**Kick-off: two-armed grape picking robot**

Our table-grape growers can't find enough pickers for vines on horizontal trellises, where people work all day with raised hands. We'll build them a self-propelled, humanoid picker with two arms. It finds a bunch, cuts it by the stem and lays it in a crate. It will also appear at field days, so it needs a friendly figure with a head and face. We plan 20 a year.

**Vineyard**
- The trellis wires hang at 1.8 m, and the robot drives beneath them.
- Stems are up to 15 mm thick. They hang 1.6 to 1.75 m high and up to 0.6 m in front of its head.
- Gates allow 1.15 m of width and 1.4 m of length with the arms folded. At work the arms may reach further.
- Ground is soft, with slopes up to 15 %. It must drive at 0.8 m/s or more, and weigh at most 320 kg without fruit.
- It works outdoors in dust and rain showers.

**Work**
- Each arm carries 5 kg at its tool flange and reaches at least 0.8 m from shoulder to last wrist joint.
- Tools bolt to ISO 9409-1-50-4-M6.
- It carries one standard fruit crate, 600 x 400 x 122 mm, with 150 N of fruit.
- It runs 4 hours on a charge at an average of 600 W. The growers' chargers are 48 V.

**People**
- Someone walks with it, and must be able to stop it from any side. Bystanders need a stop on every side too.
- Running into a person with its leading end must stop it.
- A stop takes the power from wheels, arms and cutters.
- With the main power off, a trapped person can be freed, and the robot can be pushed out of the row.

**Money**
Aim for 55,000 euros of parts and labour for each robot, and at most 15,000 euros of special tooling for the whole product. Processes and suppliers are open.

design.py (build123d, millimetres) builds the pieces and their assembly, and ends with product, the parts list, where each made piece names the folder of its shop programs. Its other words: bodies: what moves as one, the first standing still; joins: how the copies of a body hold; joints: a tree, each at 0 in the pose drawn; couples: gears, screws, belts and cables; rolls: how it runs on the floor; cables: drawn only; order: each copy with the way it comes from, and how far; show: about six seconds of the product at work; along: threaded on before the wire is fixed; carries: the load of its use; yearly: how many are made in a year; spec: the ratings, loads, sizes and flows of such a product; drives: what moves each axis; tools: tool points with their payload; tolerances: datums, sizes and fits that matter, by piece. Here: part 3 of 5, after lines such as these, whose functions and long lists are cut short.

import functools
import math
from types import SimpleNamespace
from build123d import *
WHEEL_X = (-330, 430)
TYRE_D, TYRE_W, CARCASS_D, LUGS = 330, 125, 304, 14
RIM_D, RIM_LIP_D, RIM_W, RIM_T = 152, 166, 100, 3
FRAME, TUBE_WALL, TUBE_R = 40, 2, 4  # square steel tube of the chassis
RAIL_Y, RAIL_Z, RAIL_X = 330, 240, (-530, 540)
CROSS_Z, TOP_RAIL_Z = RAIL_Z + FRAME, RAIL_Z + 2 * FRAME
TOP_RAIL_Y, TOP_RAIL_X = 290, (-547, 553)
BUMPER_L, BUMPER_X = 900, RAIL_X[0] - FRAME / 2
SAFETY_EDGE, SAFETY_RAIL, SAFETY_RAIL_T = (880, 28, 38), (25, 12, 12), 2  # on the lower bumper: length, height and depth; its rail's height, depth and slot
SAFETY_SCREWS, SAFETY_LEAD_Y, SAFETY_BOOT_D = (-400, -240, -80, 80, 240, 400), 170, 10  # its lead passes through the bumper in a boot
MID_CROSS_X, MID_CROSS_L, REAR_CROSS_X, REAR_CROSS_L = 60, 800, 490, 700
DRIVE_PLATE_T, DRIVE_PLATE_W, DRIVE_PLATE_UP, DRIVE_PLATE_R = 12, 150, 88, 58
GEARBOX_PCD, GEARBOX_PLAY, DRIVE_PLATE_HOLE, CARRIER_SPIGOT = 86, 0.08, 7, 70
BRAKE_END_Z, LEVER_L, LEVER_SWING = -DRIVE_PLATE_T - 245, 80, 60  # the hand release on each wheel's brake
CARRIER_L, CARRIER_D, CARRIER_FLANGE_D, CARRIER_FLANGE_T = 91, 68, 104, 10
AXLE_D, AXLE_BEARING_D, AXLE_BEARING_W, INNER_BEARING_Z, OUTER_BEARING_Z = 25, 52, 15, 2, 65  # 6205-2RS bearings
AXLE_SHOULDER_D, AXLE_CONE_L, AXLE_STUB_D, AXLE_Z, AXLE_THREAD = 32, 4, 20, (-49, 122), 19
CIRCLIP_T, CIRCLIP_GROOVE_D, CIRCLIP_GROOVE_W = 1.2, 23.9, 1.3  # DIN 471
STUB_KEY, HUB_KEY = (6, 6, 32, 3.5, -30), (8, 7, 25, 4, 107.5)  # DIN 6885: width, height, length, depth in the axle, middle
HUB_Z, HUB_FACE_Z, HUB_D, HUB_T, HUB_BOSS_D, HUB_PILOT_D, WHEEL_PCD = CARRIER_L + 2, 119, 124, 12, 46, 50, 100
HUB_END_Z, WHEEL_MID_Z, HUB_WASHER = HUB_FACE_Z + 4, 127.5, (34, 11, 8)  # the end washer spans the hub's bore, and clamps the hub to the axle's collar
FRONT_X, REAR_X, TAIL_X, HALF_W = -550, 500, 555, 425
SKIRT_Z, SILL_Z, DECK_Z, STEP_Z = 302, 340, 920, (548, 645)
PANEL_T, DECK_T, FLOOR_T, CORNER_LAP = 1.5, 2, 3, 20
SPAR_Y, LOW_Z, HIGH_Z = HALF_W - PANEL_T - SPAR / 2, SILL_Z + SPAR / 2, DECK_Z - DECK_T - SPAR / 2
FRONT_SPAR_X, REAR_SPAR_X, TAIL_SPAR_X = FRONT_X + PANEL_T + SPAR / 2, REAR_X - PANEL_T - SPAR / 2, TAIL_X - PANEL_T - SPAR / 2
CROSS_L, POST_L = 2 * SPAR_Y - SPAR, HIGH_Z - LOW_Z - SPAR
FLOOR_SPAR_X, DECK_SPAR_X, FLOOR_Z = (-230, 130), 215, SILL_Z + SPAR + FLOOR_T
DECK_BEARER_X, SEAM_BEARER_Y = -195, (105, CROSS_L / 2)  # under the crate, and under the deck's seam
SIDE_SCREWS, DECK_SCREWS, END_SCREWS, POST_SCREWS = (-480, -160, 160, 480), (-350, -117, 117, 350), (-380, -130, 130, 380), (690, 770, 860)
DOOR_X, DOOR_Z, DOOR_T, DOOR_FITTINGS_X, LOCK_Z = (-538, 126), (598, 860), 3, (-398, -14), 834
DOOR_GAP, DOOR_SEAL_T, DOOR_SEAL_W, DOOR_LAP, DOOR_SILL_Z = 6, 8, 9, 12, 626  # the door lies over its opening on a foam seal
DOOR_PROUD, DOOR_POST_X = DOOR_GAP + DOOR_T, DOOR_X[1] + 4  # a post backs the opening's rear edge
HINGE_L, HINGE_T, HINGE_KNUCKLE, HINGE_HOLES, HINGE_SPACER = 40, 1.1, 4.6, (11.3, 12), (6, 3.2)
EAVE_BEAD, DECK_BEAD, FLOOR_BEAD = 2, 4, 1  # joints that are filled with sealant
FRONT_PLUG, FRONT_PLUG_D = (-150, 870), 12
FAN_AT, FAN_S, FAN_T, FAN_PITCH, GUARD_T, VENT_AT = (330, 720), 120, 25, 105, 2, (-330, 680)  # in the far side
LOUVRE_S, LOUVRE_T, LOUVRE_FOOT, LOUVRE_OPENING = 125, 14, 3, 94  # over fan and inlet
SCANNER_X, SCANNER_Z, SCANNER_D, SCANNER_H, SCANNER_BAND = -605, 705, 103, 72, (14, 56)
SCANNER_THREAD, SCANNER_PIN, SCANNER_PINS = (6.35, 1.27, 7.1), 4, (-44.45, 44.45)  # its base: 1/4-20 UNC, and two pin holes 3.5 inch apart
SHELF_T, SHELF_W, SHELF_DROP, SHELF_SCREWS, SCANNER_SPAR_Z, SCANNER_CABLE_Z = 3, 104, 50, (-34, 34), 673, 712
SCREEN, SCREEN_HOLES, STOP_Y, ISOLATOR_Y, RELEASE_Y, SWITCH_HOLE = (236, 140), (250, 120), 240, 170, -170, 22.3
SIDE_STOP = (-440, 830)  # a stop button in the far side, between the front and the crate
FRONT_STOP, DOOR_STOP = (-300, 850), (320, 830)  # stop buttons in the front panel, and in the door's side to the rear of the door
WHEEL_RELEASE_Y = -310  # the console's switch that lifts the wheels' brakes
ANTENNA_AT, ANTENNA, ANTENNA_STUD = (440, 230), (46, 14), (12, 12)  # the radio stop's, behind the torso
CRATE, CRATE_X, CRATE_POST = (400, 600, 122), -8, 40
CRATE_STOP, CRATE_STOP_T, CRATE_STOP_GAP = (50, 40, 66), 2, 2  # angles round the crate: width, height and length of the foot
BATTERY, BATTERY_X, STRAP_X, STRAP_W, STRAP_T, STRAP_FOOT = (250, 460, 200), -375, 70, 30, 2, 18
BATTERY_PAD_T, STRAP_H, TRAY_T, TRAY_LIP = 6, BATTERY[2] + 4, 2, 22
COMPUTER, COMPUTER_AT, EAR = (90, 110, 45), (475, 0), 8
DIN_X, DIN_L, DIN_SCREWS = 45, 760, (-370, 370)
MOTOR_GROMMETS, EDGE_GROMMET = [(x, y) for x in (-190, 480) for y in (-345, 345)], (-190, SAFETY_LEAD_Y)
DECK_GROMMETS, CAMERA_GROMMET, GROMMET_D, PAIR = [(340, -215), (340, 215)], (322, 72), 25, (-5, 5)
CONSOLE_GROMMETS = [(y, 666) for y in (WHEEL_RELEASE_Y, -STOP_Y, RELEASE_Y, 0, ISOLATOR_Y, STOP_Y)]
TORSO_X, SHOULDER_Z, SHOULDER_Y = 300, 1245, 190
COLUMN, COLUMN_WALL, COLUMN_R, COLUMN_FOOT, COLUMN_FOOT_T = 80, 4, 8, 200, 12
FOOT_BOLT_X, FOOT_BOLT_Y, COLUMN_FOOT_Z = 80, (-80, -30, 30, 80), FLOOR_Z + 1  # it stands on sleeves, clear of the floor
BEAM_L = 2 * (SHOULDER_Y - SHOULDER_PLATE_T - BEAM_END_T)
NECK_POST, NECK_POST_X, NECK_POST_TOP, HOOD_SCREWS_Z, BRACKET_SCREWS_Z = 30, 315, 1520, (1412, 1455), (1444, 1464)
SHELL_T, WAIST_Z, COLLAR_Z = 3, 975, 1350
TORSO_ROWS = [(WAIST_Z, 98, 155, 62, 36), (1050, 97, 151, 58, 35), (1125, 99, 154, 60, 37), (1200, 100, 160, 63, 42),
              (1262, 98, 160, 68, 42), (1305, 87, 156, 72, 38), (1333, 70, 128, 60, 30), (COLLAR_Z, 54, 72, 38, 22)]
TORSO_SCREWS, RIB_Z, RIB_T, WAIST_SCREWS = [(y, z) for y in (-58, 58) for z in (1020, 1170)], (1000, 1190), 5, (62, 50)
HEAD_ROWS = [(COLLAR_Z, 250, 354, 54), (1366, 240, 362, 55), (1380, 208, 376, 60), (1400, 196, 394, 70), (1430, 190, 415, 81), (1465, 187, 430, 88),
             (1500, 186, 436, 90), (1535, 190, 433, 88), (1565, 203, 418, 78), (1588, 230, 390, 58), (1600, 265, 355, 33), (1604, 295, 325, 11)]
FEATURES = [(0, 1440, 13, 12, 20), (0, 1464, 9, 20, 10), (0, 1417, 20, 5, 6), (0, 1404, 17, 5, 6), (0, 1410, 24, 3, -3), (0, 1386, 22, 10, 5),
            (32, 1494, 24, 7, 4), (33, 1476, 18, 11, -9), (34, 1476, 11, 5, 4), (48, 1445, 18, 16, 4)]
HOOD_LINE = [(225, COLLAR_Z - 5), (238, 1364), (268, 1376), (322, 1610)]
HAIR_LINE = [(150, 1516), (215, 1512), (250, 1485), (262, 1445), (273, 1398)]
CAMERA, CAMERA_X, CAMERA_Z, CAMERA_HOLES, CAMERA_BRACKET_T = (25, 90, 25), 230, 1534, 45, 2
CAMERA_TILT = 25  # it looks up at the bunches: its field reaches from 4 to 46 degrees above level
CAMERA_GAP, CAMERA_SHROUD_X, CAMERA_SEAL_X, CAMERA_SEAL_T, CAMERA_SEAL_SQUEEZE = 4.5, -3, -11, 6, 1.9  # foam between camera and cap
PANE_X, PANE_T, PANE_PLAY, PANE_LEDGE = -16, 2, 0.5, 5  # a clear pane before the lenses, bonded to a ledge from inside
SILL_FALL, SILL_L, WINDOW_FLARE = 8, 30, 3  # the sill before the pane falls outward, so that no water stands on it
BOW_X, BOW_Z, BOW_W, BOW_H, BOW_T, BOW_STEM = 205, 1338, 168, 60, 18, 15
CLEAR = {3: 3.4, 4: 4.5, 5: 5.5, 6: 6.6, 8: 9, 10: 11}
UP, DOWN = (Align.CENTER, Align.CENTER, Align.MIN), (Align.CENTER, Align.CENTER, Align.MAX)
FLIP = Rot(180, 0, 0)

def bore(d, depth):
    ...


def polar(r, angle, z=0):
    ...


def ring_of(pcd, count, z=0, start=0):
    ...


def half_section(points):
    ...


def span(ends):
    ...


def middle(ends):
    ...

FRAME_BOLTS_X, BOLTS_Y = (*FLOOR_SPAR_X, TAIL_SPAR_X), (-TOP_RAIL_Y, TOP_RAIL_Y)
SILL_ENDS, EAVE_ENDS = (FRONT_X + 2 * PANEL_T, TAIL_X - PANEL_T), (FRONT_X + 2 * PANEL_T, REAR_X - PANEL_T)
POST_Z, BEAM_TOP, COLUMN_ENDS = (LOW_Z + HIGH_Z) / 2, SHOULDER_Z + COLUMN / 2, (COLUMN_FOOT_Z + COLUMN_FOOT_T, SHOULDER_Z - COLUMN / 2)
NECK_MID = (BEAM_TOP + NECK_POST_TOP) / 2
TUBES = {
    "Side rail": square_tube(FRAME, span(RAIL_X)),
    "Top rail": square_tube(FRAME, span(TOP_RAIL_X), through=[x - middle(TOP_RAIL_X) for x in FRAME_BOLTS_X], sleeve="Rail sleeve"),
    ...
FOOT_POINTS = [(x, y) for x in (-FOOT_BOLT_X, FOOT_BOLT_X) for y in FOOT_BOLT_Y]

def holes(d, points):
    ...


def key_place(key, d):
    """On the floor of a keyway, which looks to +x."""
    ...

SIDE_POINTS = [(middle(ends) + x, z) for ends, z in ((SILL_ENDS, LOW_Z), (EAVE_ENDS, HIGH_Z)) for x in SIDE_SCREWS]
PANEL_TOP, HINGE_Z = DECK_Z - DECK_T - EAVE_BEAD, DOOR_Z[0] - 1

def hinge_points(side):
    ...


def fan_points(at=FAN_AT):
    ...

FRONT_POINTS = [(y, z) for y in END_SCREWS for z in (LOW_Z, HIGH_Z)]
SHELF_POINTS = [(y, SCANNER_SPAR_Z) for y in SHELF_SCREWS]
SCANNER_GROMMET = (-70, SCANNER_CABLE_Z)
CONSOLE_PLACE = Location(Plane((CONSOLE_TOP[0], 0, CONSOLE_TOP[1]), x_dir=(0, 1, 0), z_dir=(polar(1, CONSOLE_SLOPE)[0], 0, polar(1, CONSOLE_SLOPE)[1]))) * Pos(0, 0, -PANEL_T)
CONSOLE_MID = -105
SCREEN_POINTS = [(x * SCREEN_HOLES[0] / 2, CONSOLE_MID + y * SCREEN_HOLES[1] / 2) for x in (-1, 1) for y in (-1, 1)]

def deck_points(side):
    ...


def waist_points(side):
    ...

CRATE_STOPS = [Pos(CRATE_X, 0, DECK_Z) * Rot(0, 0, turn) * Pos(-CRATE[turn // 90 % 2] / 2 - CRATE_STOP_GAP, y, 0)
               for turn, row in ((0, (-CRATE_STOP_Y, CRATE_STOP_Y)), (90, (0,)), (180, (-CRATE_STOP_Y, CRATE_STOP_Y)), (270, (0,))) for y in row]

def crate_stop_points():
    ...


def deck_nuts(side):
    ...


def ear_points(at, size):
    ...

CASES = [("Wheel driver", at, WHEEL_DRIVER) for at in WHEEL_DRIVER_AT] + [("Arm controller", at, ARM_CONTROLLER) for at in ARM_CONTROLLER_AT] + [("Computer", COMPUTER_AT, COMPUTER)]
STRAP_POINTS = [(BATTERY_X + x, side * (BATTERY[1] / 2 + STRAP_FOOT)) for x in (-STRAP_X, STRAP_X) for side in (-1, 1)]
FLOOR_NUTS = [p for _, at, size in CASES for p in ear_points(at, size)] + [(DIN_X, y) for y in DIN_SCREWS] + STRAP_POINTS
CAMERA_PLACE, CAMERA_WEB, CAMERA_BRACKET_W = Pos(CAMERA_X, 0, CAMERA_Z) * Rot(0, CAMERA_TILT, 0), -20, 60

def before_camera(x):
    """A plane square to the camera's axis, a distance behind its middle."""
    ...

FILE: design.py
def make_hole_plug():
    r = FRONT_PLUG_D / 2
    with BuildPart() as plug:
        revolve(half_section([(0, 0), (r - 1.1, 0), (r - 1.1, -9.5), (r - 0.5, -9.5), (r + 0.35, -PANEL_T - 0.6), (r - 0.05, -PANEL_T), (r - 0.05, 0), (r + 1.75, 0), (r + 1.75, 1.2), (0, 1.5)]), Axis.Z)
    return plug.part


def make_louvre():
    """Its blades slope down and out; the filter mat behind them is left out"""
    with BuildPart() as louvre:
        with BuildSketch():
            RectangleRounded(LOUVRE_S, LOUVRE_S, 7)
            with GridLocations(FAN_PITCH, FAN_PITCH, 2, 2):
                Circle(CLEAR[4] / 2, mode=Mode.SUBTRACT)
        extrude(amount=LOUVRE_FOOT)
        with BuildSketch():
            RectangleRounded(LOUVRE_OPENING + 4, LOUVRE_OPENING + 4, 4)
        extrude(amount=LOUVRE_T)
        Box(LOUVRE_OPENING, LOUVRE_OPENING, LOUVRE_T, align=UP, mode=Mode.SUBTRACT)
        with GridLocations(0, 9, 1, 10), Locations(Pos(0, 0, LOUVRE_T - 4.5) * Rot(-45, 0, 0)):
            Box(LOUVRE_OPENING + 1, 11, 1.2)
    return louvre.part


# ==== Electrical units

def make_scanner():
    r, low, high = SCANNER_D / 2, *SCANNER_BAND
    with BuildPart() as scanner:
        revolve(half_section([(0, 0), (r - 2, 0), (r, 2), (r, low), (r - 3, low), (r - 3, high), (r, high), (r, SCANNER_H - 5), (r - 5, SCANNER_H), (0, SCANNER_H)]), Axis.Z)
        with Locations(FLIP):
            bore(SCANNER_THREAD[0], SCANNER_THREAD[2])
        with Locations(*[Pos(x, 0, 0) * FLIP for x in SCANNER_PINS]):
            bore(SCANNER_PIN + 0.05, 5.5)
    return scanner.part


def make_camera():
    with BuildPart() as camera:
        with BuildSketch(Plane.YZ):
            SlotOverall(CAMERA[1], CAMERA[2])
        extrude(amount=CAMERA[0] / 2, both=True)
        with Locations(*[Pos(-CAMERA[0] / 2, y, 0) * Rot(0, -90, 0) for y in (-32, -17, 12, 32)]):  # lenses and projector
            bore(9, 1)
        with Locations(*[Pos(CAMERA[0] / 2, y, 0) * Rot(0, 90, 0) for y in (-CAMERA_HOLES / 2, CAMERA_HOLES / 2)]):  # two M3, 45 apart
            bore(3, 5)
    return camera.part


def round_camera(gap):
    """Length and height of a slot that stands a gap off the camera."""
    return CAMERA[1] + 2 * gap, CAMERA[2] + 2 * gap


def camera_seal_blank():
    """Drawn free: camera and shroud each take half of its squeeze of 30%."""
    with BuildSketch() as blank:
        SlotOverall(*round_camera(CAMERA_GAP + CAMERA_SEAL_SQUEEZE / 2))
        SlotOverall(*round_camera(-CAMERA_SEAL_SQUEEZE / 2), mode=Mode.SUBTRACT)
    return blank.sketch


def pane_blank():
    with BuildSketch() as blank:
        SlotOverall(*round_camera(CAMERA_GAP - PANE_PLAY))
    return blank.sketch


def make_safety_rail():
    """A C section along x, with its back on z = 0."""
    height, depth, slot = SAFETY_RAIL
    with BuildPart() as rail:
        with BuildSketch(Plane.YZ), Locations((0, depth / 2)):
            Rectangle(height, depth)
            Rectangle(height - 2 * SAFETY_RAIL_T, depth - 2 * SAFETY_RAIL_T, mode=Mode.SUBTRACT)
            Rectangle(slot, depth, align=(Align.CENTER, Align.MIN), mode=Mode.SUBTRACT)
        extrude(amount=SAFETY_EDGE[0] / 2, both=True)
        with Locations(*[(x, 0, SAFETY_RAIL_T) for x in SAFETY_SCREWS]):
            bore(CLEAR[4] + 0.5, SAFETY_RAIL_T)
        with Locations((SAFETY_LEAD_Y, 0, SAFETY_RAIL_T)):
            bore(SAFETY_BOOT_D + 1, SAFETY_RAIL_T)
    return rail.part


def make_safety_edge():
    """A hollow rubber profile with shut ends, whose barbed foot snaps into the rail; the contact strip in it is left out"""
    (length, height, depth), (_, seat, slot) = SAFETY_EDGE, SAFETY_RAIL
    lip = seat - SAFETY_RAIL_T
    half = [(slot / 2 - 1, lip - 4.5), (slot / 2 + 1.5, lip), (slot / 2, lip), (slot / 2, seat), (height / 2, seat), (height / 2, depth - 7), (height / 2 - 7, depth)]
    with BuildPart() as edge:
        with BuildSketch(Plane.YZ):
            Polygon(*half, *[(-y, z) for y, z in half[::-1]], align=None)
        extrude(amount=length / 2, both=True)
        with BuildSketch(Plane.YZ), Locations((0, (seat + depth) / 2)):
            RectangleRounded(height - 6, depth - seat - 6, 8)
        extrude(amount=length / 2 - 3, both=True, mode=Mode.SUBTRACT)
        with Locations((SAFETY_LEAD_Y, 0, lip)):
            Cylinder(SAFETY_BOOT_D / 2, lip + FRAME + 5, align=DOWN)
    return edge.part


def make_antenna():
    with BuildPart() as antenna:
        Cylinder(ANTENNA[0] / 2, ANTENNA[1], align=UP)
        fillet(antenna.edges().group_by(Axis.Z)[-1], 8)
        Cylinder(ANTENNA_STUD[0] / 2, ANTENNA_STUD[1], align=DOWN)
    return antenna.part


def make_battery():
    with BuildPart() as battery:
        Box(*BATTERY, align=UP)
        fillet(battery.edges().filter_by(Axis.Z), 10)
        fillet(battery.edges().group_by(Axis.Z)[-1], 4)
        with Locations(*[Pos(BATTERY[0] / 2, y, BATTERY[2] - 40) * Rot(0, 90, 0) for y in (-30, 30)]):  # terminals
            Cylinder(10, 16, align=UP)
        with Locations((0, 30 - BATTERY[1] / 2, BATTERY[2])):  # the charging socket, behind the door
            Cylinder(14, 10, align=UP)
    return battery.part


def make_case(size):
    """A driver or controller in its case, with two ears and a row of sockets on top."""
    with BuildPart() as case:
        Box(*size, align=UP)
        with BuildSketch():
            RectangleRounded(size[0], size[1] + 4 * EAR, 3)
            holes(CLEAR[4] + 0.5, ear_points((0, 0), size))
        extrude(amount=2)
        with Locations((0, 0, size[2])), GridLocations(0, size[1] / 4, 1, 3):
            Box(16, size[1] / 5, 10, align=UP)
    return case.part


def make_din_rail():
    """EN 60715, 35 x 7.5, along y."""
    with BuildPart() as rail:
        with BuildSketch(Plane.XZ):
            half = [(13.5, 0), (13.5, 6.5), (17.5, 6.5), (17.5, 7.5), (12.5, 7.5), (12.5, 1)]
            Polygon(*half, *[(-x, z) for x, z in half[::-1]], align=None)
        extrude(amount=DIN_L / 2, both=True)
        with Locations(*[(0, y, 1) for y in DIN_SCREWS]):
            bore(CLEAR[4] + 0.5, 1)
    return rail.part


# name: width, height, and the middle of each copy along the rail
RAIL_UNITS = {"Main fuse": (36, 70, [-340]), "Terminal block": (60, 45, [-290]), "Contactor": (54, 90, [-231, -175]), "Switched block": (72, 45, [-110]), "Release supply": (50, 115, [-46]),
              "Safety relay": (45, 110, [5]), "Radio stop receiver": (23, 100, [42]), "Tool converter": (32, 90, [73]), "Converter 24 V": (40, 115, [114]), "Converter 12 V": (35, 90, [156]),
              "Network switch": (30, 85, [193]), "Gripper board": (72, 55, [246]), "Chassis board": (72, 55, [320])}


def make_rail_unit(width, height):
    with BuildPart() as unit:
        with BuildSketch(Plane.XZ):
            half = [(17.5, 7.5), (17.5, 6.5), (15.5, 6.5), (15.5, 4), (45, 4), (45, height - 15), (25, height - 15), (25, height)]
            Polygon(*half, *[(-x, z) for x, z in half[::-1]], align=None)
        extrude(amount=width / 2, both=True)
    return unit.part


def make_stop_body():
    with BuildPart() as body:
        Cylinder(14.75, 11, align=UP)
        fillet(body.edges().group_by(Axis.Z)[-1], 1.2)
        Cylinder(11, 13, align=DOWN)
        with Locations((0, 0, 11)):
            bore(18.34, 6)
    return body.part


def make_stop_head():
    with BuildPart() as head:
        with Locations((0, 0, 20)):
            Cylinder(20, 19, align=UP)
        fillet(head.edges().group_by(Axis.Z)[-1], 9.5)
        fillet(head.edges().group_by(Axis.Z)[0], 1.5)
        with Locations((0, 0, 10.2)):
            Cylinder(9.02, 26, align=UP)
        with BuildSketch(Plane.XY.offset(39)):  # arrows that show the way to turn
            for angle in (0, 120, 240):
                SlotArc(CenterArc((0, 0), 7.6, angle, 60), 1.4)
                with Locations(Pos(polar(7.6, angle)) * Rot(0, 0, angle + 30)):
                    RegularPolygon(2.8, 3)
        extrude(amount=-0.7, mode=Mode.SUBTRACT)
    return head.part


def make_switch_nut():
    """Drawn behind a panel of 2."""
    with BuildPart() as nut, Locations((0, 0, -2)):
        Cylinder(14.5, 6, align=DOWN)
        with PolarLocations(14.5, 12):
            bore(2.9, 6)
        bore(22, 6)
    return nut.part


def make_switch_contacts():
    with BuildPart() as contacts:
        with Locations((0, 0, -13)):
            Box(29.5, 29.5, 6, align=DOWN)
        fillet(contacts.edges().filter_by(Axis.Z), 2)
        with Locations((0, 0, -19)), GridLocations(10, 0, 2, 1):
            Box(9.7, 38, 28, align=DOWN)
        with Locations((0, 0, -39)), GridLocations(10, 38, 2, 2):  # the wires go in at the blocks' ends
            Box(4.5, 12, 4.5, mode=Mode.SUBTRACT)
        with GridLocations(10, 28, 2, 2):  # sunk terminal screws
            with Locations((0, 0, -44)):
                bore(6.5, 3)
            with Locations((0, 0, -44.8)):
                Cylinder(2.75, 2.4)
            with Locations((0, 0, -46)):
                Box(5.5, 1, 1.6, mode=Mode.SUBTRACT)
    return contacts.part


def make_knob_switch():
    with BuildPart() as knob:
        Cylinder(14.75, 11, align=UP)
        Cylinder(11, 13, align=DOWN)
        with Locations((0, 0, 11)):
            Box(8, 34, 18, align=UP)
    return knob.part


def make_isolator_contacts():
    with BuildPart() as contacts:
        with Locations((0, 4.5, -13)):
            Box(54, 47, 34, align=DOWN)
        fillet(contacts.edges().filter_by(Axis.Z), 3)
        for x in PAIR:  # box terminals for 16 mm2
            with Locations((x, -19, -39)):
                Box(8.5, 20, 8.5, mode=Mode.SUBTRACT)
            with Locations(Pos(x, -13, -47) * FLIP):
                bore(6, 3)
    return contacts.part


def make_screen():
    with BuildPart() as screen:
        with BuildSketch():
            RectangleRounded(SCREEN_HOLES[0] + 12, SCREEN[1] + 12, 6)
            with GridLocations(*SCREEN_HOLES, 2, 2):
                Circle(CLEAR[3] / 2, mode=Mode.SUBTRACT)
        extrude(amount=4)
        Box(SCREEN[0] - 3, SCREEN[1] - 3, 20, align=DOWN)
        with Locations((0, 0, 4)):
            Box(SCREEN[0] - 14, SCREEN[1] - 14, 1, mode=Mode.SUBTRACT)
    return screen.part


def make_fan():
    with BuildPart() as fan:
        with BuildSketch():
            RectangleRounded(FAN_S, FAN_S, 7)
            Circle(FAN_S / 2 - 2.2, mode=Mode.SUBTRACT)
            Circle(21)
            with GridLocations(FAN_PITCH, FAN_PITCH, 2, 2):
                Circle(2.15, mode=Mode.SUBTRACT)
        extrude(amount=FAN_T)
        Box(FAN_S - 2, 5, 3, align=UP)
        Box(5, FAN_S - 2, 3, align=UP)
        with PolarLocations(37, 7), Locations(Pos(0, 0, 14) * Rot(35, 0, 0)):
            Box(36, 24, 1.2)
    return fan.part


def make_fan_guard():
    with BuildPart() as guard:
        with BuildSketch():
            for r in range(FAN_S // 2 - 2, 9, -8):
                Circle(r)
                Circle(r - 2, mode=Mode.SUBTRACT)
            with PolarLocations(0, 4, start_angle=45):
                Rectangle(FAN_PITCH / math.sqrt(2), 3, align=(Align.MIN, Align.CENTER))
            with GridLocations(FAN_PITCH, FAN_PITCH, 2, 2):
                Circle(4.5)
                Circle(CLEAR[4] / 2, mode=Mode.SUBTRACT)
        extrude(amount=GUARD_T)
    return guard.part


def make_crate():
    depth, width, height = CRATE
    with BuildSketch() as star:
        for k in range(8):
            corner = [(0, 0), (48, 0), (48, 46)] if k % 2 else [(0, 0), (48, 46), (0, 46)]
            with BuildSketch():
                Polygon(*[(x * (1 if k & 2 else -1), y * (1 if k & 4 else -1)) for x, y in corner], align=None)
                offset(amount=-3)
    with BuildPart() as crate:
        with BuildSketch():
            RectangleRounded(depth, width, 10)
        extrude(amount=height)
        with Locations(*[(x * (depth - 30) / 2, y * (width - 30) / 2, height) for x in (-1, 1) for y in (-1, 1)]):  # stacking posts
            Cone(15, 8, CRATE_POST, align=UP)
        with BuildSketch(Plane.XY.offset(4)):
            RectangleRounded(depth - 10, width - 10, 34)
        extrude(amount=height - 4, mode=Mode.SUBTRACT)
        with BuildSketch(Plane.YZ):  # lattice and handles of the long sides
            with Locations(*[(y, height / 2) for y in (-206, -106, 106, 206)]):
                add(star.sketch)
            with Locations((0, height - 36)):
                RectangleRounded(96, 36, 6)
        extrude(amount=depth, both=True, mode=Mode.SUBTRACT)
        with Locations(*[(side * depth / 2, 0, 36) for side in (-1, 1)]):  # sunk fields for a label
            Box(4, 96, 44, mode=Mode.SUBTRACT)
        with BuildSketch(Plane.XZ):  # handles and slots of the ends
            with Locations((0, height - 30)):
                RectangleRounded(100, 26, 6)
            with Locations(*[(x, z) for x in (-135, -110, -85, 85, 110, 135) for z in (36, 86)], *[(x, 36) for x in (-50, -25, 0, 25, 50)]):
                RectangleRounded(9, 38, 3)
        extrude(amount=width, both=True, mode=Mode.SUBTRACT)
    return crate.part


def make_tub(size):
    with BuildPart() as tub:
        with BuildSketch():
            RectangleRounded(size[0] - 14, size[1] - 14, 12)
        with BuildSketch(Plane.XY.offset(size[2] - 12)):
            RectangleRounded(size[0], size[1], 14)
        loft()
        with BuildSketch(Plane.XY.offset(2)):
            RectangleRounded(size[0] - 18, size[1] - 18, 10)
        with BuildSketch(Plane.XY.offset(size[2] - 12)):
            RectangleRounded(size[0] - 4, size[1] - 4, 12)
        loft(mode=Mode.SUBTRACT)
    return tub.part


def make_tub_lid(size):
    with BuildPart() as lid:
        with BuildSketch(Plane.XY.offset(size[2] - 20)):
            RectangleRounded(size[0] + 5, size[1] + 5, 16)
        extrude(amount=14)
        with BuildSketch(Plane.XY.offset(size[2] - 20)):
            RectangleRounded(size[0] + 0.6, size[1] + 0.6, 14)
        extrude(amount=8, mode=Mode.SUBTRACT)
    return lid.part


# ==== Torso and head

def eased(rows, heights):
    """Rows at the given heights, on curves that pass through the listed ones and never overshoot them."""
    rates = [[(v - u) / (b[0] - a[0]) for u, v in zip(a, b)] for a, b in zip(rows, rows[1:])]
    slopes = [rates[0], *([2 * p * q / (p + q) if p * q > 0 else 0 for p, q in zip(a, b)] for a, b in zip(rates, rates[1:])), rates[-1]]
    out = []
    for z in heights:
        k = max(i for i in range(len(rows) - 1) if rows[i][0] <= z or i == 0)
        h = rows[k + 1][0] - rows[k][0]
        t = (z - rows[k][0]) / h
        out.append([(1 + 2 * t) * (1 - t) ** 2 * a + t * (1 - t) ** 2 * h * p + t * t * (3 - 2 * t) * b + t * t * (t - 1) * h * q
                    for a, b, p, q in zip(rows[k], rows[k + 1], slopes[k], slopes[k + 1])])
    return out


def torso_section(z, depth, width, strip, flank, wall=0):
    """Chest strip, slanted facets and narrow flanks, with round creases."""
    quarter = [(depth - wall, strip - wall / 3), (flank - wall / 2, width - wall)]
    half = quarter + [(-x, y) for x, y in quarter[::-1]]
    with BuildSketch(Plane.XY.offset(z)) as section:
        Polygon(*half, *[(-x, -y) for x, y in half], align=None)
        fillet(section.vertices(), 28 - wall)
    return section.sketch


@functools.cache
def torso_body(wall=0):
    heights = [*range(WAIST_Z, 1290, 35), 1290, 1306, 1320, 1331, 1339, 1345, COLLAR_Z]
    sunk = lambda z: z - wall * min(max((z - 1262) / 60, 0), 1) - (z == WAIST_Z) * bool(wall)
    with BuildPart() as body:
        loft([torso_section(sunk(z), *row[1:], wall) for z, row in zip(heights, eased(TORSO_ROWS, heights))])
    return body.part

def make_torso(side):
    """The front half or the back half; screws draw their ribs shut on the column."""
    outward = Rot(0, side * 90, 0)
    with BuildPart() as room:
        add(torso_body(SHELL_T))
        with Locations(*[(0, 0, z) for z in RIB_Z]):
            Box(300, 110, 2 * RIB_T, mode=Mode.SUBTRACT)
        with Locations((0, 0, middle(RIB_Z))):  # a web that bears on the column between the ribs
            Box(300, RIB_T, span(RIB_Z), mode=Mode.SUBTRACT)
        with Locations(*[Pos(0, y, z) * Rot(0, 90, 0) for y, z in TORSO_SCREWS]):
            Cylinder(7.5, 300, mode=Mode.SUBTRACT)
    with BuildPart() as shell:
        add(torso_body())
        add(room.part, mode=Mode.SUBTRACT)
        split(bisect_by=Plane.YZ.offset(side * 0.3), keep=Keep.TOP if side > 0 else Keep.BOTTOM)
        with Locations((0, 0, RIB_Z[0] - 10)):
            Box(COLUMN, COLUMN + 1, span(RIB_Z) + 20, align=UP, mode=Mode.SUBTRACT)
        with Locations((0, 0, SHOULDER_Z)):
            Box(COLUMN + 2, 400, COLUMN + 2, mode=Mode.SUBTRACT)
        with Locations((0, 0, COLLAR_Z + 1)):
            bore(84, 12)
        with Locations(*[Pos(0, y, z) * outward for y, z in TORSO_SCREWS]):
            Cylinder(2.4 if side > 0 else 1.7, 18, align=UP, mode=Mode.SUBTRACT)
            if side > 0:
                with Locations((0, 0, 6)):
                    Cylinder(4.8, 120, align=UP, mode=Mode.SUBTRACT)
        if side < 0:  # the boss that carries the bow tie
            with Locations(Pos(BOW_X + BOW_T / 2 - TORSO_X, 0, BOW_Z) * Rot(0, -90, 0)):
                Cylinder(BOW_STEM / 2 + 3.5, 36, align=DOWN)
                bore(BOW_STEM + 0.4, 16)
    return shell.part


def make_waist():
    """Half of the plinth under the torso: the rear one."""
    with BuildPart() as waist:
        extrude(torso_section(0, *TORSO_ROWS[0][1:]), WAIST_Z - DECK_Z - 0.5)
        extrude(torso_section(4, *TORSO_ROWS[0][1:], SHELL_T), WAIST_Z - DECK_Z, mode=Mode.SUBTRACT)
        split(bisect_by=Plane.YZ.offset(0.3))
        Box(COLUMN + 8, 200, 20, mode=Mode.SUBTRACT)
        with Locations(*[(x - TORSO_X, y, 4) for x, y in waist_points(1)]):
            bore(CLEAR[4] + 0.5, 4)
    return waist.part


def head_section(z, front, back, width, wall):
    """An oval, fuller than an ellipse, whose front carries the face's features."""
    points = []
    for k in range(44):
        turn = math.pi * (k / 22 - 1)
        angle = turn - 0.55 * math.sin(turn)  # the points crowd on the face
        cos, sin = (math.copysign(abs(v) ** 0.9, v) for v in (math.cos(angle), math.sin(angle)))
        y = (width - wall) * sin
        rise = sum(high * math.exp(-((side * y - at) / wide) ** 2 - ((z - level) / tall) ** 2)
                   for at, level, wide, tall, high in FEATURES for side in ((1, -1) if at else (1,)) if not wall or high < 0) if cos > 0 else 0
        points.append(((front + back) / 2 - ((back - front) / 2 - wall) * cos - rise, y, z))
    return Wire([Edge.make_spline(points, periodic=True, parameters=list(range(45)))])


@functools.cache
def head_body(wall=0):
    heights = [*range(COLLAR_Z, 1505, 7), *range(1514, 1580, 11), 1588, 1594, 1599, 1602, 1604]
    sunk = lambda z: z - wall * min(max((z - 1540) / 45, 0), 1) + wall * math.exp(-((z - 1373) / 16) ** 2) * 0.6 - (z == COLLAR_Z) * bool(wall)
    return Solid.make_loft([head_section(sunk(z), *row[1:], wall) for z, row in zip(heights, eased(HEAD_ROWS, heights))])


def side_prism(points):
    with BuildPart() as prism:
        with BuildSketch(Plane.XZ):
            Polygon(*points, align=None)
        extrude(amount=120, both=True)
    return prism.part


def hood_x(z):
    (x0, z0), (x1, z1) = HOOD_LINE[-2:]
    return x0 + (x1 - x0) * (z - z0) / (z1 - z0)


HEAD_PIN = (78, 1520)  # where the cap is screwed to the hood: y and z


def window_funnel(wall=0):
    """The opening before the pane: its roof and sides flare clear of the camera's field, its sill falls outward."""
    length, height = round_camera(CAMERA_GAP - PANE_PLAY - PANE_LEDGE + wall)
    drop = SILL_L * math.tan(math.radians(CAMERA_TILT + SILL_FALL))
    with BuildPart() as funnel:
        for ahead, flare, down in ((0, 0, 0), (SILL_L, WINDOW_FLARE, drop)):
            with BuildSketch(before_camera(PANE_X - ahead)), Locations((0, (flare - down) / 2)):
                RectangleRounded(length + 2 * flare, height + flare + down, height / 2 - 0.5)
        loft(ruled=True)
    return funnel.part


@functools.cache
def head_shell():
    with BuildPart() as room:
        add(head_body(SHELL_T + 0.5))
        with Locations(*[Pos(NECK_POST_X + NECK_POST / 2, 0, z) * Rot(0, 90, 0) for z in HOOD_SCREWS_Z]):
            Cylinder(8, 120, align=UP, mode=Mode.SUBTRACT)
        with Locations(*[(hood_x(HEAD_PIN[1]), side * (HEAD_PIN[0] + 6), HEAD_PIN[1]) for side in (-1, 1)]):
            Box(44, 26, 14, mode=Mode.SUBTRACT)
        with BuildSketch(before_camera(CAMERA_SHROUD_X)):  # a shroud round the camera
            SlotOverall(*round_camera(CAMERA_GAP + SHELL_T))
        extrude(amount=-80, mode=Mode.SUBTRACT)
        add(window_funnel(SHELL_T + 1), mode=Mode.SUBTRACT)
    with BuildPart() as shell:
        add(head_body())
        add(room.part, mode=Mode.SUBTRACT)
    return shell.part


def head_pins(x):
    return [Pos(hood_x(HEAD_PIN[1]) + x, side * HEAD_PIN[0], HEAD_PIN[1]) * Rot(0, 90, 0) for side in (-1, 1)]


def make_hood():
    with BuildPart() as hood:
        add(head_shell())
        add(side_prism([*HOOD_LINE, (140, HOOD_LINE[-1][1]), (140, HOOD_LINE[0][1])]), mode=Mode.SUBTRACT)
        with Locations(*[Pos(NECK_POST_X + NECK_POST / 2 + 6, 0, z) * Rot(0, 90, 0) for z in HOOD_SCREWS_Z], *head_pins(6)):
            Cylinder(4.6, 120, align=UP, mode=Mode.SUBTRACT)
            bore(CLEAR[4] + 0.3, 9)
    return hood.part


def make_head_cap():
    with BuildPart() as cap:
        add(head_shell())
        add(side_prism([*HAIR_LINE[:-1], (hood_x(HAIR_LINE[-1][1]), HAIR_LINE[-1][1]), HOOD_LINE[-1], (140, HOOD_LINE[-1][1])]), mode=Mode.INTERSECT)
        with BuildSketch(before_camera(PANE_X)):  # the room for pane and camera
            SlotOverall(*round_camera(CAMERA_GAP))
        extrude(amount=CAMERA[0] / 2 - PANE_X, mode=Mode.SUBTRACT)
        add(window_funnel(), mode=Mode.SUBTRACT)
        with Locations(*head_pins(3)):
            bore(3.4, 20)
    return cap.part


def make_head_face():
    with BuildPart() as face:
        add(head_shell())
        add(side_prism([*HOOD_LINE[:-1], (hood_x(HAIR_LINE[-1][1]), HAIR_LINE[-1][1]), *HAIR_LINE[-2::-1], (140, HOOD_LINE[0][1])]), mode=Mode.INTERSECT)
    return face.part


def make_bow_tie():
    with BuildPart() as bow:
        with BuildSketch(Plane.YZ):
            wing = [(10, -10), (BOW_W / 2 - 8, -BOW_H / 2 - 4), (BOW_W / 2, 0), (BOW_W / 2 - 8, BOW_H / 2 + 4), (10, 10)]
            Polygon(*wing, *[(-y, -z) for y, z in wing], align=None)
            fillet([v for v in vertices() if abs(v.X) > 20], 9)
        extrude(amount=BOW_T / 2 - 2, both=True)
        fillet(bow.faces().sort_by(Axis.X)[0].edges(), 4)
        Box(BOW_T, 26, 28)
        with Locations(Rot(0, 90, 0)):
            Cylinder(BOW_STEM / 2, BOW_T / 2 + 14, align=UP)
    return bow.part


# ==== Where each copy stands, what moves with it, and the order in which it goes in

PLACES, BODIES, JOINS, ORDER, JOINTS, COUPLES, DRIVES, TOOLS, WHEELS = {}, {"chassis": []}, [], [], [], [], [], [], []
X, Y, Z = Vector(1, 0, 0), Vector(0, 1, 0), Vector(0, 0, 1)
PANEL_SCREW, JOINT_GRADE = "Button screw M4x12, thread lock", ", 12.9, thread lock"


def listed(vector):
    return [round(v, 6) + 0.0 for v in vector]


def axis_of(place):
    return Plane(place).z_dir


def frame(origin, x, z):
    return Location(Plane(tuple(origin), x_dir=tuple(x), z_dir=tuple(z)))


def put(piece, place, body="chassis"):
    PLACES.setdefault(piece, []).append(place)
    name = f"{piece}-{len(PLACES[piece])}"
    BODIES.setdefault(body, []).append(name)
    return name


def step(steps, names, way=None, travel=60):
    steps.append({"put": [names] if isinstance(names, str) else list(names), **({"from": listed(way), "travel": travel} if way is not None else {})})


def fit(steps, piece, place, way=None, travel=60, body="chassis", **joins):
    """Puts one copy in as a step of its own, and joins it to others: weld=[...], glue=[...]."""
    name = put(piece, place, body)
    step(steps, name, way, travel)
    JOINS.extend([name, other, kind] for kind, others in joins.items() for other in others)
    return name


def drive_in(steps, piece, places, body="chassis", travel=None):
    """Screws, nuts or pins that come in along their own axes; those that are parallel make one step."""
    ways = {}
    for place in places:
        ways.setdefault(tuple(round(v, 3) for v in axis_of(place)), (axis_of(place), []))[1].append(put(piece, place, body))
    for way, names in ways.values():
        step(steps, names, way, travel or (int(piece.partition(",")[0].rpartition("x")[2]) + 2 if "x" in piece else 20))
    return [name for _, names in ways.values() for name in names]


def group(name, steps):
    ORDER.append({"group": name, "steps": steps})
    return "@" + name


def on(place, points, z):
    return [place * Pos(x, y, z) for x, y in points]


def hinge(name, parent, child, place, sense=1, **more):
    JOINTS.append({"name": name, "type": "hinge", "on": parent, "moves": child, "at": listed(place.position), "axis": listed(axis_of(place) * sense), **more})


def across(x, z, side=1):
    """A tube that lies across the robot; its +y face looks to the front, or with side -1 to the rear."""
    return frame((x, 0, z), Y * side, Z)


def weld_tube(steps, piece, place, way, weld=()):
    """A tube of a frame, MIG welded, with the sleeves that keep its bolts from crushing it."""
    tube, t = fit(steps, piece, place, way, weld=weld), TUBES[piece]
    for bolt in t.bolts:
        fit(steps, t.sleeve, place * bolt * Pos(0, 0, -t.size), Z, t.size + 5, weld=[tube])
    return tube


def rivet_nuts(steps, *pieces):
    for piece in pieces:
        for k, place in enumerate(PLACES[piece]):
            JOINS.extend([nut, f"{piece}-{k + 1}", "crimp"] for nut in drive_in(steps, "Rivet nut M4", [place * p for p in TUBES[piece].nuts]))


def sheet_with_nuts(piece, place, d, points, body="chassis"):
    """A sheet with self-clinching nuts pressed into its back."""
    steps = []
    sheet = fit(steps, piece, place, body=body)
    JOINS.extend([nut, sheet, "press"] for nut in drive_in(steps, f"Clinch nut M{d}", [p * FLIP for p in on(place, points, 0)], body, 5))
    return group(piece.lower() + " with nuts", steps)


def build_chassis():
    rails = [fit(ORDER, "Side rail", Pos(middle(RAIL_X), side * RAIL_Y, RAIL_Z), Z) for side in (-1, 1)]
    bumper = fit(ORDER, "Lower bumper", across(BUMPER_X, RAIL_Z), -X, weld=rails)
    crosses = [fit(ORDER, piece, across(x, CROSS_Z), Z, weld=under)
               for piece, x, under in (("Upper bumper", BUMPER_X, [bumper]), ("Middle cross tube", MID_CROSS_X, rails), ("Rear cross tube", REAR_CROSS_X, rails))]
    for x in WHEEL_X:
        plates = [fit(ORDER, "Drive plate", wheel_place(x, side) * Pos(0, 0, -DRIVE_PLATE_T), -Z, weld=[rail]) for side, rail in zip((-1, 1), rails)]
        fit(ORDER, "Axle tie", across(x, RAIL_Z), Z, weld=plates)
    tops = [weld_tube(ORDER, "Top rail", Pos(middle(TOP_RAIL_X), y, TOP_RAIL_Z), Z, crosses) for y in BOLTS_Y]
    for x in (-FOOT_BOLT_X, FOOT_BOLT_X):
        weld_tube(ORDER, "Column bearer", across(TORSO_X + x, TOP_RAIL_Z), Z, tops)
    rivet_nuts(ORDER, "Lower bumper")
    face = frame((BUMPER_X - FRAME / 2, 0, RAIL_Z), Y, -X)
    rail = fit(ORDER, "Safety edge rail", face, -X)
    drive_in(ORDER, PANEL_SCREW, on(face, [(y, 0) for y in SAFETY_SCREWS], SAFETY_RAIL_T))
    fit(ORDER, "Safety edge", face, -X, snap=[rail])


def wheel_place(x, side):
    return frame((x, side * (RAIL_Y - FRAME / 2), TYRE_D / 2), -X * side, Y * side)


def motor_place(x, side):
    """The plug looks to the robot's middle, the brake's lever to its nearer end."""
    return wheel_place(x, side) * Rot(0, 0, -math.copysign(90, x) * side)


def build_wheel(name, x, side):
    place, steps = wheel_place(x, side), []
    out = axis_of(place)
    carrier = fit(steps, "Hub carrier", place)
    inners = []
    for z, way in ((OUTER_BEARING_Z, out), (INNER_BEARING_Z, -out)):
        rings = put("Axle bearing outer ring", place * Pos(0, 0, z)), put("Axle bearing inner ring", place * Pos(0, 0, z), name)
        step(steps, rings, way, 30)
        JOINS.append([rings[0], carrier, "press"])
        inners.append(rings[1])
    fit(steps, "Hub seal", place * Pos(0, 0, CARRIER_L) * FLIP, out, 15, press=[carrier])
    axle = fit(steps, "Axle", place, out, 145, name, press=inners)
    fit(steps, "Circlip", place * Pos(0, 0, INNER_BEARING_Z - CIRCLIP_T - 0.05), -out, 50, name, snap=[axle])
    for piece, key, d in (("Stub key", STUB_KEY, AXLE_STUB_D), ("Hub key", HUB_KEY, AXLE_D)):
        fit(steps, piece, place * key_place(key, d), Plane(place).x_dir, 20, name, press=[axle])
    step(ORDER, group(name + " axle", steps), out, 60)
    motor = put("Wheel gear motor", motor_place(x, side)), put("Wheel gear motor output", place, name)
    lever = put("Brake lever", motor_place(x, side), name + " brake lever")
    step(ORDER, (*motor, lever), -out, 45)
    hinge(name + " brake lever", "chassis", name + " brake lever", place * Pos(0, 0, BRAKE_END_Z), math.copysign(1, x) * side, range=[0, LEVER_SWING], holds_by=[lever, motor[0]])
    drive_in(ORDER, "Screw M6x35, thread lock", [place * p for p in ring_of(GEARBOX_PCD, 4, CARRIER_FLANGE_T, 45)])
    fit(ORDER, "Wheel hub", place, out, 45, name)
    fit(ORDER, "Hub washer", place * Pos(0, 0, HUB_END_Z), out, 20, name)
    drive_in(ORDER, "Bolt M10x25, thread lock", [place * Pos(0, 0, HUB_END_Z + HUB_WASHER[2])], name)
    rim, tyre = put("Rim", place, name), put("Tyre", place * Pos(0, 0, WHEEL_MID_Z) * (FLIP if side > 0 else Pos()), name)
    step(ORDER, (rim, tyre), out, 120)
    drive_in(ORDER, "Bolt M10x16, thread lock", [place * p for p in ring_of(WHEEL_PCD, 4, HUB_FACE_Z + RIM_T, 45)], name)
    hinge(name, "chassis", name, place * Pos(0, 0, WHEEL_MID_Z), -side)
    DRIVES.append({"joint": name, "by": list(motor), "rated": 50, "peak": 120, "speed": 350, "brake": True})
    WHEELS.append([name, tyre])


def build_cabinet_frame():
    steps, sides = [], (-1, 1)
    sills = [fit(steps, "Sill tube", frame((middle(SILL_ENDS), side * SPAR_Y, LOW_Z), X * side, Z), Z) for side in sides]
    for piece, x, side in (("Front spar", FRONT_SPAR_X, 1), *(("Floor spar", x, 1) for x in FLOOR_SPAR_X), ("Tail spar", TAIL_SPAR_X, -1)):
        weld_tube(steps, piece, across(x, LOW_Z, side), Z, sills)
    eaves, fronts = [], []
    for side, sill in zip(sides, sills):
        posts = [fit(steps, piece, frame((x, side * SPAR_Y, POST_Z), Z, X), Z, weld=[sill]) for piece, x in (("Front post", FRONT_SPAR_X), ("Rear post", REAR_SPAR_X))]
        if side < 0:
            posts.append(fit(steps, "Door post", frame((DOOR_POST_X, -SPAR_Y, POST_Z), Z, X), Z, weld=[sill]))
        fronts.append(posts[0])
        eaves.append(fit(steps, "Eave tube", frame((middle(EAVE_ENDS), side * SPAR_Y, HIGH_Z), X * side, Z), Z, weld=posts))
        fit(steps, "Seam bearer", Pos(0, side * middle(SEAM_BEARER_Y), 0) * across(TORSO_X, HIGH_Z), Z, weld=eaves[-1:])
    fit(steps, "Scanner spar", across(FRONT_SPAR_X, SCANNER_SPAR_Z), -X, weld=fronts)
    for piece, x in (("Front spar", FRONT_SPAR_X), ("Deck bearer", DECK_BEARER_X), ("Deck spar", DECK_SPAR_X), ("Deck spar", REAR_SPAR_X)):
        fit(steps, piece, across(x, HIGH_Z), Z, weld=eaves)
    rivet_nuts(steps, "Sill tube", "Eave tube", "Front spar", "Tail spar", "Rear post", "Deck spar", "Scanner spar")
    step(ORDER, group("cabinet frame", steps), Z)
    floor = Pos(0, 0, FLOOR_Z - FLOOR_T)
    ORDER.append({"put": [sheet_with_nuts("Floor", floor, 4, FLOOR_NUTS)], "path": [[0, 0, 12], [-1150, 0, 0]]})
    points = [(x, y) for x in FRAME_BOLTS_X for y in BOLTS_Y]
    drive_in(ORDER, "Screw M8x90", on(floor, points, FLOOR_T))
    drive_in(ORDER, "Nut M8", [p * FLIP for p in on(Pos(), points, TOP_RAIL_Z - FRAME / 2)])
    drive_in(ORDER, PANEL_SCREW, on(floor, [(FRONT_SPAR_X, y) for y in DECK_SCREWS], FLOOR_T))
    for place in on(floor, MOTOR_GROMMETS, FLOOR_T):
        grommet("Floor grommet", place, "Floor-1")
    grommet("Edge grommet", floor * Pos(*EDGE_GROMMET, FLOOR_T), "Floor-1")
    for side, sill in zip(sides, sills):
        caulk("Floor sealant", Pos(0, side * (CROSS_L - FLOOR_BEAD) / 2, 0), "Floor-1", sill)


def caulk(piece, place, *sides):
    bead = put(piece, place)
    ORDER.append({"put": [bead], "in_place": "poured"})
    JOINS.extend([bead, other, "glue"] for other in sides)


def grommet(piece, place, sheet):
    fit(ORDER, piece, place, axis_of(place), 15, snap=[sheet])


def build_electrics():
    floor = Pos(0, 0, FLOOR_Z)
    tray = floor * Pos(BATTERY_X, 0, TRAY_T)
    fit(ORDER, "Battery tray", floor * Pos(BATTERY_X, 0, 0), Z)
    fit(ORDER, "Battery", tray, Z)
    for end, x in (("front", -STRAP_X), ("rear", STRAP_X)):
        steps = []
        strap = fit(steps, "Battery strap", tray * Pos(x, 0, STRAP_H))
        fit(steps, "Battery pad", tray * Pos(x, 0, BATTERY[2]), -Z, 220, glue=[strap])
        step(ORDER, group(end + " strap", steps), Z, 210)
    drive_in(ORDER, "Button screw M4x10, thread lock", on(floor, STRAP_POINTS, TRAY_T + STRAP_T))
    for piece, at, size in CASES:
        fit(ORDER, piece, floor * Pos(*at), Z)
        drive_in(ORDER, "Button screw M4x8, thread lock", on(floor, ear_points(at, size), 2), travel=70)
    steps = []
    rail = fit(steps, "Mounting rail", floor * Pos(DIN_X, 0, 0))
    for piece, y in ((piece, y) for piece, (_, _, places) in RAIL_UNITS.items() for y in places):
        fit(steps, piece, floor * Pos(DIN_X, y, 0), Y, DIN_L, clamp=[rail])
    step(ORDER, group("rail", steps), Z)
    drive_in(ORDER, "Button screw M4x8, thread lock", on(floor, [(DIN_X, y) for y in DIN_SCREWS], 1))


def shoulder_place(side, y):
    """On the shoulder's axis, looking outward, with x downward."""
    return frame((TORSO_X, side * y, SHOULDER_Z), -Z, Y * side)


def build_column():
    steps = []
    foot = fit(steps, "Column foot", Pos(TORSO_X, 0, COLUMN_FOOT_Z))
    column = fit(steps, "Column", frame((TORSO_X, 0, middle(COLUMN_ENDS)), Z, X), Z, weld=[foot])
    beam = fit(steps, "Shoulder beam", across(TORSO_X, SHOULDER_Z), Z, weld=[column])
    for side in (-1, 1):
        fit(steps, "Beam end", shoulder_place(side, BEAM_L / 2), Y * side, weld=[beam])
    fit(steps, "Neck post", frame((NECK_POST_X, 0, NECK_MID), Z, Y), Z, weld=[beam])
    rivet_nuts(steps, "Neck post")
    ORDER.append({"put": [group("column", steps)], "path": [[0, 0, 130], [35, 0, 0], [0, 0, 500]]})
    points = [(TORSO_X + x, y) for x, y in FOOT_POINTS]
    for row, aside in ((points[:4], -60), (points[4:], 20)):
        ORDER.append({"put": [put("Screw M10x100", place) for place in on(Pos(), row, COLUMN_ENDS[0])], "path": [[0, 0, 120], [aside, 0, 0], [0, 0, 1100]]})
    drive_in(ORDER, "Nut M10", [p * FLIP for p in on(Pos(), points, TOP_RAIL_Z - FRAME / 2)])
    return column


def panel_switch(steps, piece, place):
    out = axis_of(place)
    step(steps, [put(part, place) for part in (piece, piece + " head")[:1 + (piece == "Stop button")]], out, 20)
    fit(steps, piece + " nut", place * Pos(0, 0, 2 - PANEL_T), -out, 20)
    fit(steps, piece + " contacts", place, -out, 20)


SIDE_STOP_PLACE = frame((SIDE_STOP[0], HALF_W, SIDE_STOP[1]), -Z, Y)
FRONT_STOP_PLACE = frame((FRONT_X, -FRONT_STOP[0], FRONT_STOP[1]), -Z, -X)
DOOR_STOP_PLACE = frame((DOOR_STOP[0], -HALF_W, DOOR_STOP[1]), -Z, -Y)


def build_panels():
    left, right = frame((0, PANEL_T - HALF_W, 0), X, -Y), frame((0, HALF_W, 0), X, -Y)
    steps = []
    fit(steps, "Right panel", right)
    fit(steps, "Fan", right * Pos(*FAN_AT, PANEL_T), -Y)
    fit(steps, "Fan guard", right * Pos(*FAN_AT, PANEL_T + FAN_T), -Y)
    for at, screw, grip in ((FAN_AT, "Button screw M4x40", PANEL_T + FAN_T + GUARD_T), (VENT_AT, "Button screw M4x12", PANEL_T)):
        fit(steps, "Filter louvre", right * Pos(*at) * Rot(0, 180, 0), Y)
        drive_in(steps, screw, [p * FLIP for p in on(right, fan_points(at), -LOUVRE_FOOT)])
        drive_in(steps, "Nut M4", on(right, fan_points(at), grip))
    panel_switch(steps, "Stop button", SIDE_STOP_PLACE)
    step(ORDER, group("right panel", steps), Y)
    drive_in(ORDER, PANEL_SCREW, [p * FLIP for p in on(right, SIDE_POINTS, 0)])
    steps = []
    step(steps, sheet_with_nuts("Left panel", left, 3, hinge_points(-1)))
    door = left * Pos(0, 0, PANEL_T + DOOR_GAP)
    aside = [{"put": [sheet_with_nuts("Door", door, 3, hinge_points(1), "door")]}]
    fit(aside, "Door seal", door * Pos(0, 0, -DOOR_SEAL_T), Y, 20, "door", glue=["Door-1"])
    step(steps, group("door", aside), -Y)
    drive_in(steps, "Hinge spacer", on(left, hinge_points(-1), PANEL_T))
    for place in on(door, [(x, HINGE_Z) for x in DOOR_FITTINGS_X], DOOR_T):
        step(steps, (put("Hinge fixed leaf", place), put("Hinge moving leaf", place, "door")), -Y, 20)
    for side, length, body in ((-1, 16, "chassis"), (1, 6, "door")):
        drive_in(steps, f"Button screw M3x{length}, thread lock", on(door, hinge_points(side), DOOR_T + HINGE_T), body)
    hinge("door", "chassis", "door", frame((0, -HALF_W - DOOR_PROUD - HINGE_KNUCKLE / 2, HINGE_Z), Y, X), range=[0, 174], after={"front lock": 90, "rear lock": 90},
          holds_by=["Lock cam-1", "Left panel-1"])
    for name, place in zip(("front lock", "rear lock"), on(door, [(x, LOCK_Z) for x in DOOR_FITTINGS_X], DOOR_T)):
        lock = put("Lock plug", place, name), put("Lock barrel", place, "door")
        step(steps, lock, -Y, 40)
        fit(steps, "Lock nut", place * Pos(0, 0, -DOOR_T) * FLIP, Y, 25, "door")
        fit(steps, "Lock cam", place, Y, 40, name)
        hinge(name, "door", name, place, range=[0, 90], holds_by=list(lock))
    panel_switch(steps, "Stop button", DOOR_STOP_PLACE)
    step(ORDER, group("left panel", steps), -Y)
    drive_in(ORDER, PANEL_SCREW, on(left, SIDE_POINTS, PANEL_T))

    front = frame((FRONT_X + PANEL_T, 0, 0), -Y, -X)
    steps = []
    fit(steps, "Front panel", front)
    panel_switch(steps, "Stop button", FRONT_STOP_PLACE)
    step(ORDER, group("front panel", steps), -X)
    drive_in(ORDER, PANEL_SCREW, on(front, FRONT_POINTS, PANEL_T))
    fit(ORDER, "Hole plug", front * Pos(*FRONT_PLUG, PANEL_T), -X, 15, snap=["Front panel-1"])
    steps, shelf = [], Pos(SCANNER_X, 0, SCANNER_Z - SHELF_T)
    bracket = fit(steps, "Scanner bracket", shelf)
    for piece, x in zip(("Dowel 4x8", "Diamond pin"), SCANNER_PINS):
        fit(steps, piece, shelf * Pos(x, 0, 0), Z, 10, press=[bracket])
    step(ORDER, group("scanner bracket", steps), -X)
    drive_in(ORDER, "Button screw M4x16, thread lock", on(front, SHELF_POINTS, PANEL_T + SHELF_T))
    grommet("Panel grommet", front * Pos(*SCANNER_GROMMET, PANEL_T) * Rot(0, 0, 90), "Front panel-1")
    step(ORDER, (put("Scanner", Pos(SCANNER_X, 0, SCANNER_Z)), put("Scanner window", Pos(SCANNER_X, 0, SCANNER_Z + SCANNER_BAND[0]))), Z)
    drive_in(ORDER, "Scanner screw", [shelf * FLIP])

    rear = frame((REAR_X - PANEL_T, 0, 0), Y, X)
    fit(ORDER, "Rear panel", rear, X)
    drive_in(ORDER, PANEL_SCREW, on(rear, [(y, POST_SCREWS[2]) for y in (-SPAR_Y, SPAR_Y)], PANEL_T) + on(rear, [(y, LOW_Z) for y in END_SCREWS], PANEL_T + TAIL_X - REAR_X))
    for y, z in CONSOLE_GROMMETS:
        grommet("Isolator grommet" if y == ISOLATOR_Y else "Panel grommet", rear * Pos(y, z, PANEL_T), "Rear panel-1")
    steps, out = [], axis_of(CONSOLE_PLACE)
    step(steps, sheet_with_nuts("Console", CONSOLE_PLACE, 3, SCREEN_POINTS))
    fit(steps, "Touch screen", CONSOLE_PLACE * Pos(0, CONSOLE_MID, PANEL_T), out, 30)
    drive_in(steps, "Screw M3x8", on(CONSOLE_PLACE, SCREEN_POINTS, PANEL_T + 4))
    for piece, y in (("Stop button", -STOP_Y), ("Stop button", STOP_Y), ("Isolator", ISOLATOR_Y), ("Release switch", RELEASE_Y), ("Release switch", WHEEL_RELEASE_Y)):
        panel_switch(steps, piece, CONSOLE_PLACE * Pos(y, CONSOLE_MID, PANEL_T))
    step(ORDER, group("console", steps), X)
    drive_in(ORDER, PANEL_SCREW, on(rear, [(y, z) for y in (-SPAR_Y, SPAR_Y) for z in POST_SCREWS[:2]], 2 * PANEL_T))
    caulk("Console sealant", Pos(), "Rear panel-1", "Console-1")

    deck = Pos(0, 0, DECK_Z - DECK_T)
    for side, piece in ((-1, "Front deck"), (1, "Rear deck")):
        sheet = sheet_with_nuts(piece, deck, 4, deck_nuts(side))
        if side > 0:
            steps = [{"put": [sheet]}]
            fit(steps, "Antenna", deck * Pos(*ANTENNA_AT, DECK_T), Z, 20)
            fit(steps, "Antenna nut", deck * Pos(*ANTENNA_AT) * FLIP, -Z, 20)
            sheet = group("rear deck", steps)
        ORDER.append({"put": [sheet], "path": [[0, 0, 15], [100 * side, 0, 0]]})
        drive_in(ORDER, PANEL_SCREW, on(deck, deck_points(side), DECK_T))
    for side, place in zip((-1, 1), on(deck, DECK_GROMMETS, DECK_T)):
        grommet("Deck grommet", place * Rot(0, 0, 90 * side), "Rear deck-1")
    grommet("Camera grommet", deck * Pos(*CAMERA_GROMMET, DECK_T), "Rear deck-1")
    caulk("Deck sealant", Pos(), "Front deck-1", "Rear deck-1", "Column-1")
    for place in CRATE_STOPS:
        fit(ORDER, "Crate stop", place, Z)
    drive_in(ORDER, "Button screw M4x8, thread lock", on(Pos(), crate_stop_points(), DECK_Z + CRATE_STOP_T))


def build_torso(column):
    for side in (-1, 1):
        ORDER.append({"put": [put("Waist", frame((TORSO_X, 0, DECK_Z), X * side, Z))], "path": [[0, 0, 6], [60 * side, 0, 0]]})
        drive_in(ORDER, "Button screw M4x10, thread lock", on(Pos(), waist_points(side), DECK_Z + 4))
    for side, piece in ((-1, "Chest shell"), (1, "Back shell")):
        fit(ORDER, piece, Pos(TORSO_X, 0, 0), X * side, 110, clamp=[column])
    drive_in(ORDER, "Tapping screw 4.2x19", [Pos(TORSO_X + 6, y, z) * Rot(0, 90, 0) for y, z in TORSO_SCREWS], travel=110)
    fit(ORDER, "Hood", Pos(), Z, 190)
    drive_in(ORDER, "Button screw M4x16, thread lock", [Pos(NECK_POST_X + NECK_POST / 2 + 6, 0, z) * Rot(0, 90, 0) for z in HOOD_SCREWS_Z], travel=110)
    steps, ahead = [], -Plane(CAMERA_PLACE).x_dir
    fit(steps, "Camera bracket", CAMERA_PLACE * Pos(0, 0, CAMERA_WEB))
    camera = fit(steps, "Depth camera", CAMERA_PLACE, ahead)
    fit(steps, "Camera seal", before_camera(CAMERA_SEAL_X).location, ahead, 15, press=[camera])
    drive_in(steps, "Button screw M3x5, thread lock", on(before_camera(CAMERA[0] / 2).location, [(y, 0) for y in (-CAMERA_HOLES / 2, CAMERA_HOLES / 2)], CAMERA_BRACKET_T))
    step(ORDER, group("camera", steps), -X)
    drive_in(ORDER, PANEL_SCREW, [Pos(NECK_POST_X - NECK_POST / 2 - CAMERA_BRACKET_T, 0, z) * Rot(0, -90, 0) for z in BRACKET_SCREWS_Z])
    steps = []
    cap = fit(steps, "Head cap", Pos())
    fit(steps, "Camera pane", before_camera(PANE_X).location, -ahead, 20, glue=[cap])
    fit(steps, "Face", Pos(), -X, glue=[cap])
    step(ORDER, group("face", steps), ahead, 150)
    drive_in(ORDER, "Tapping screw 4.2x19", head_pins(6), travel=90)
    fit(ORDER, "Bow tie", Pos(BOW_X, 0, BOW_Z), -X, 30, glue=["Chest shell-1"])
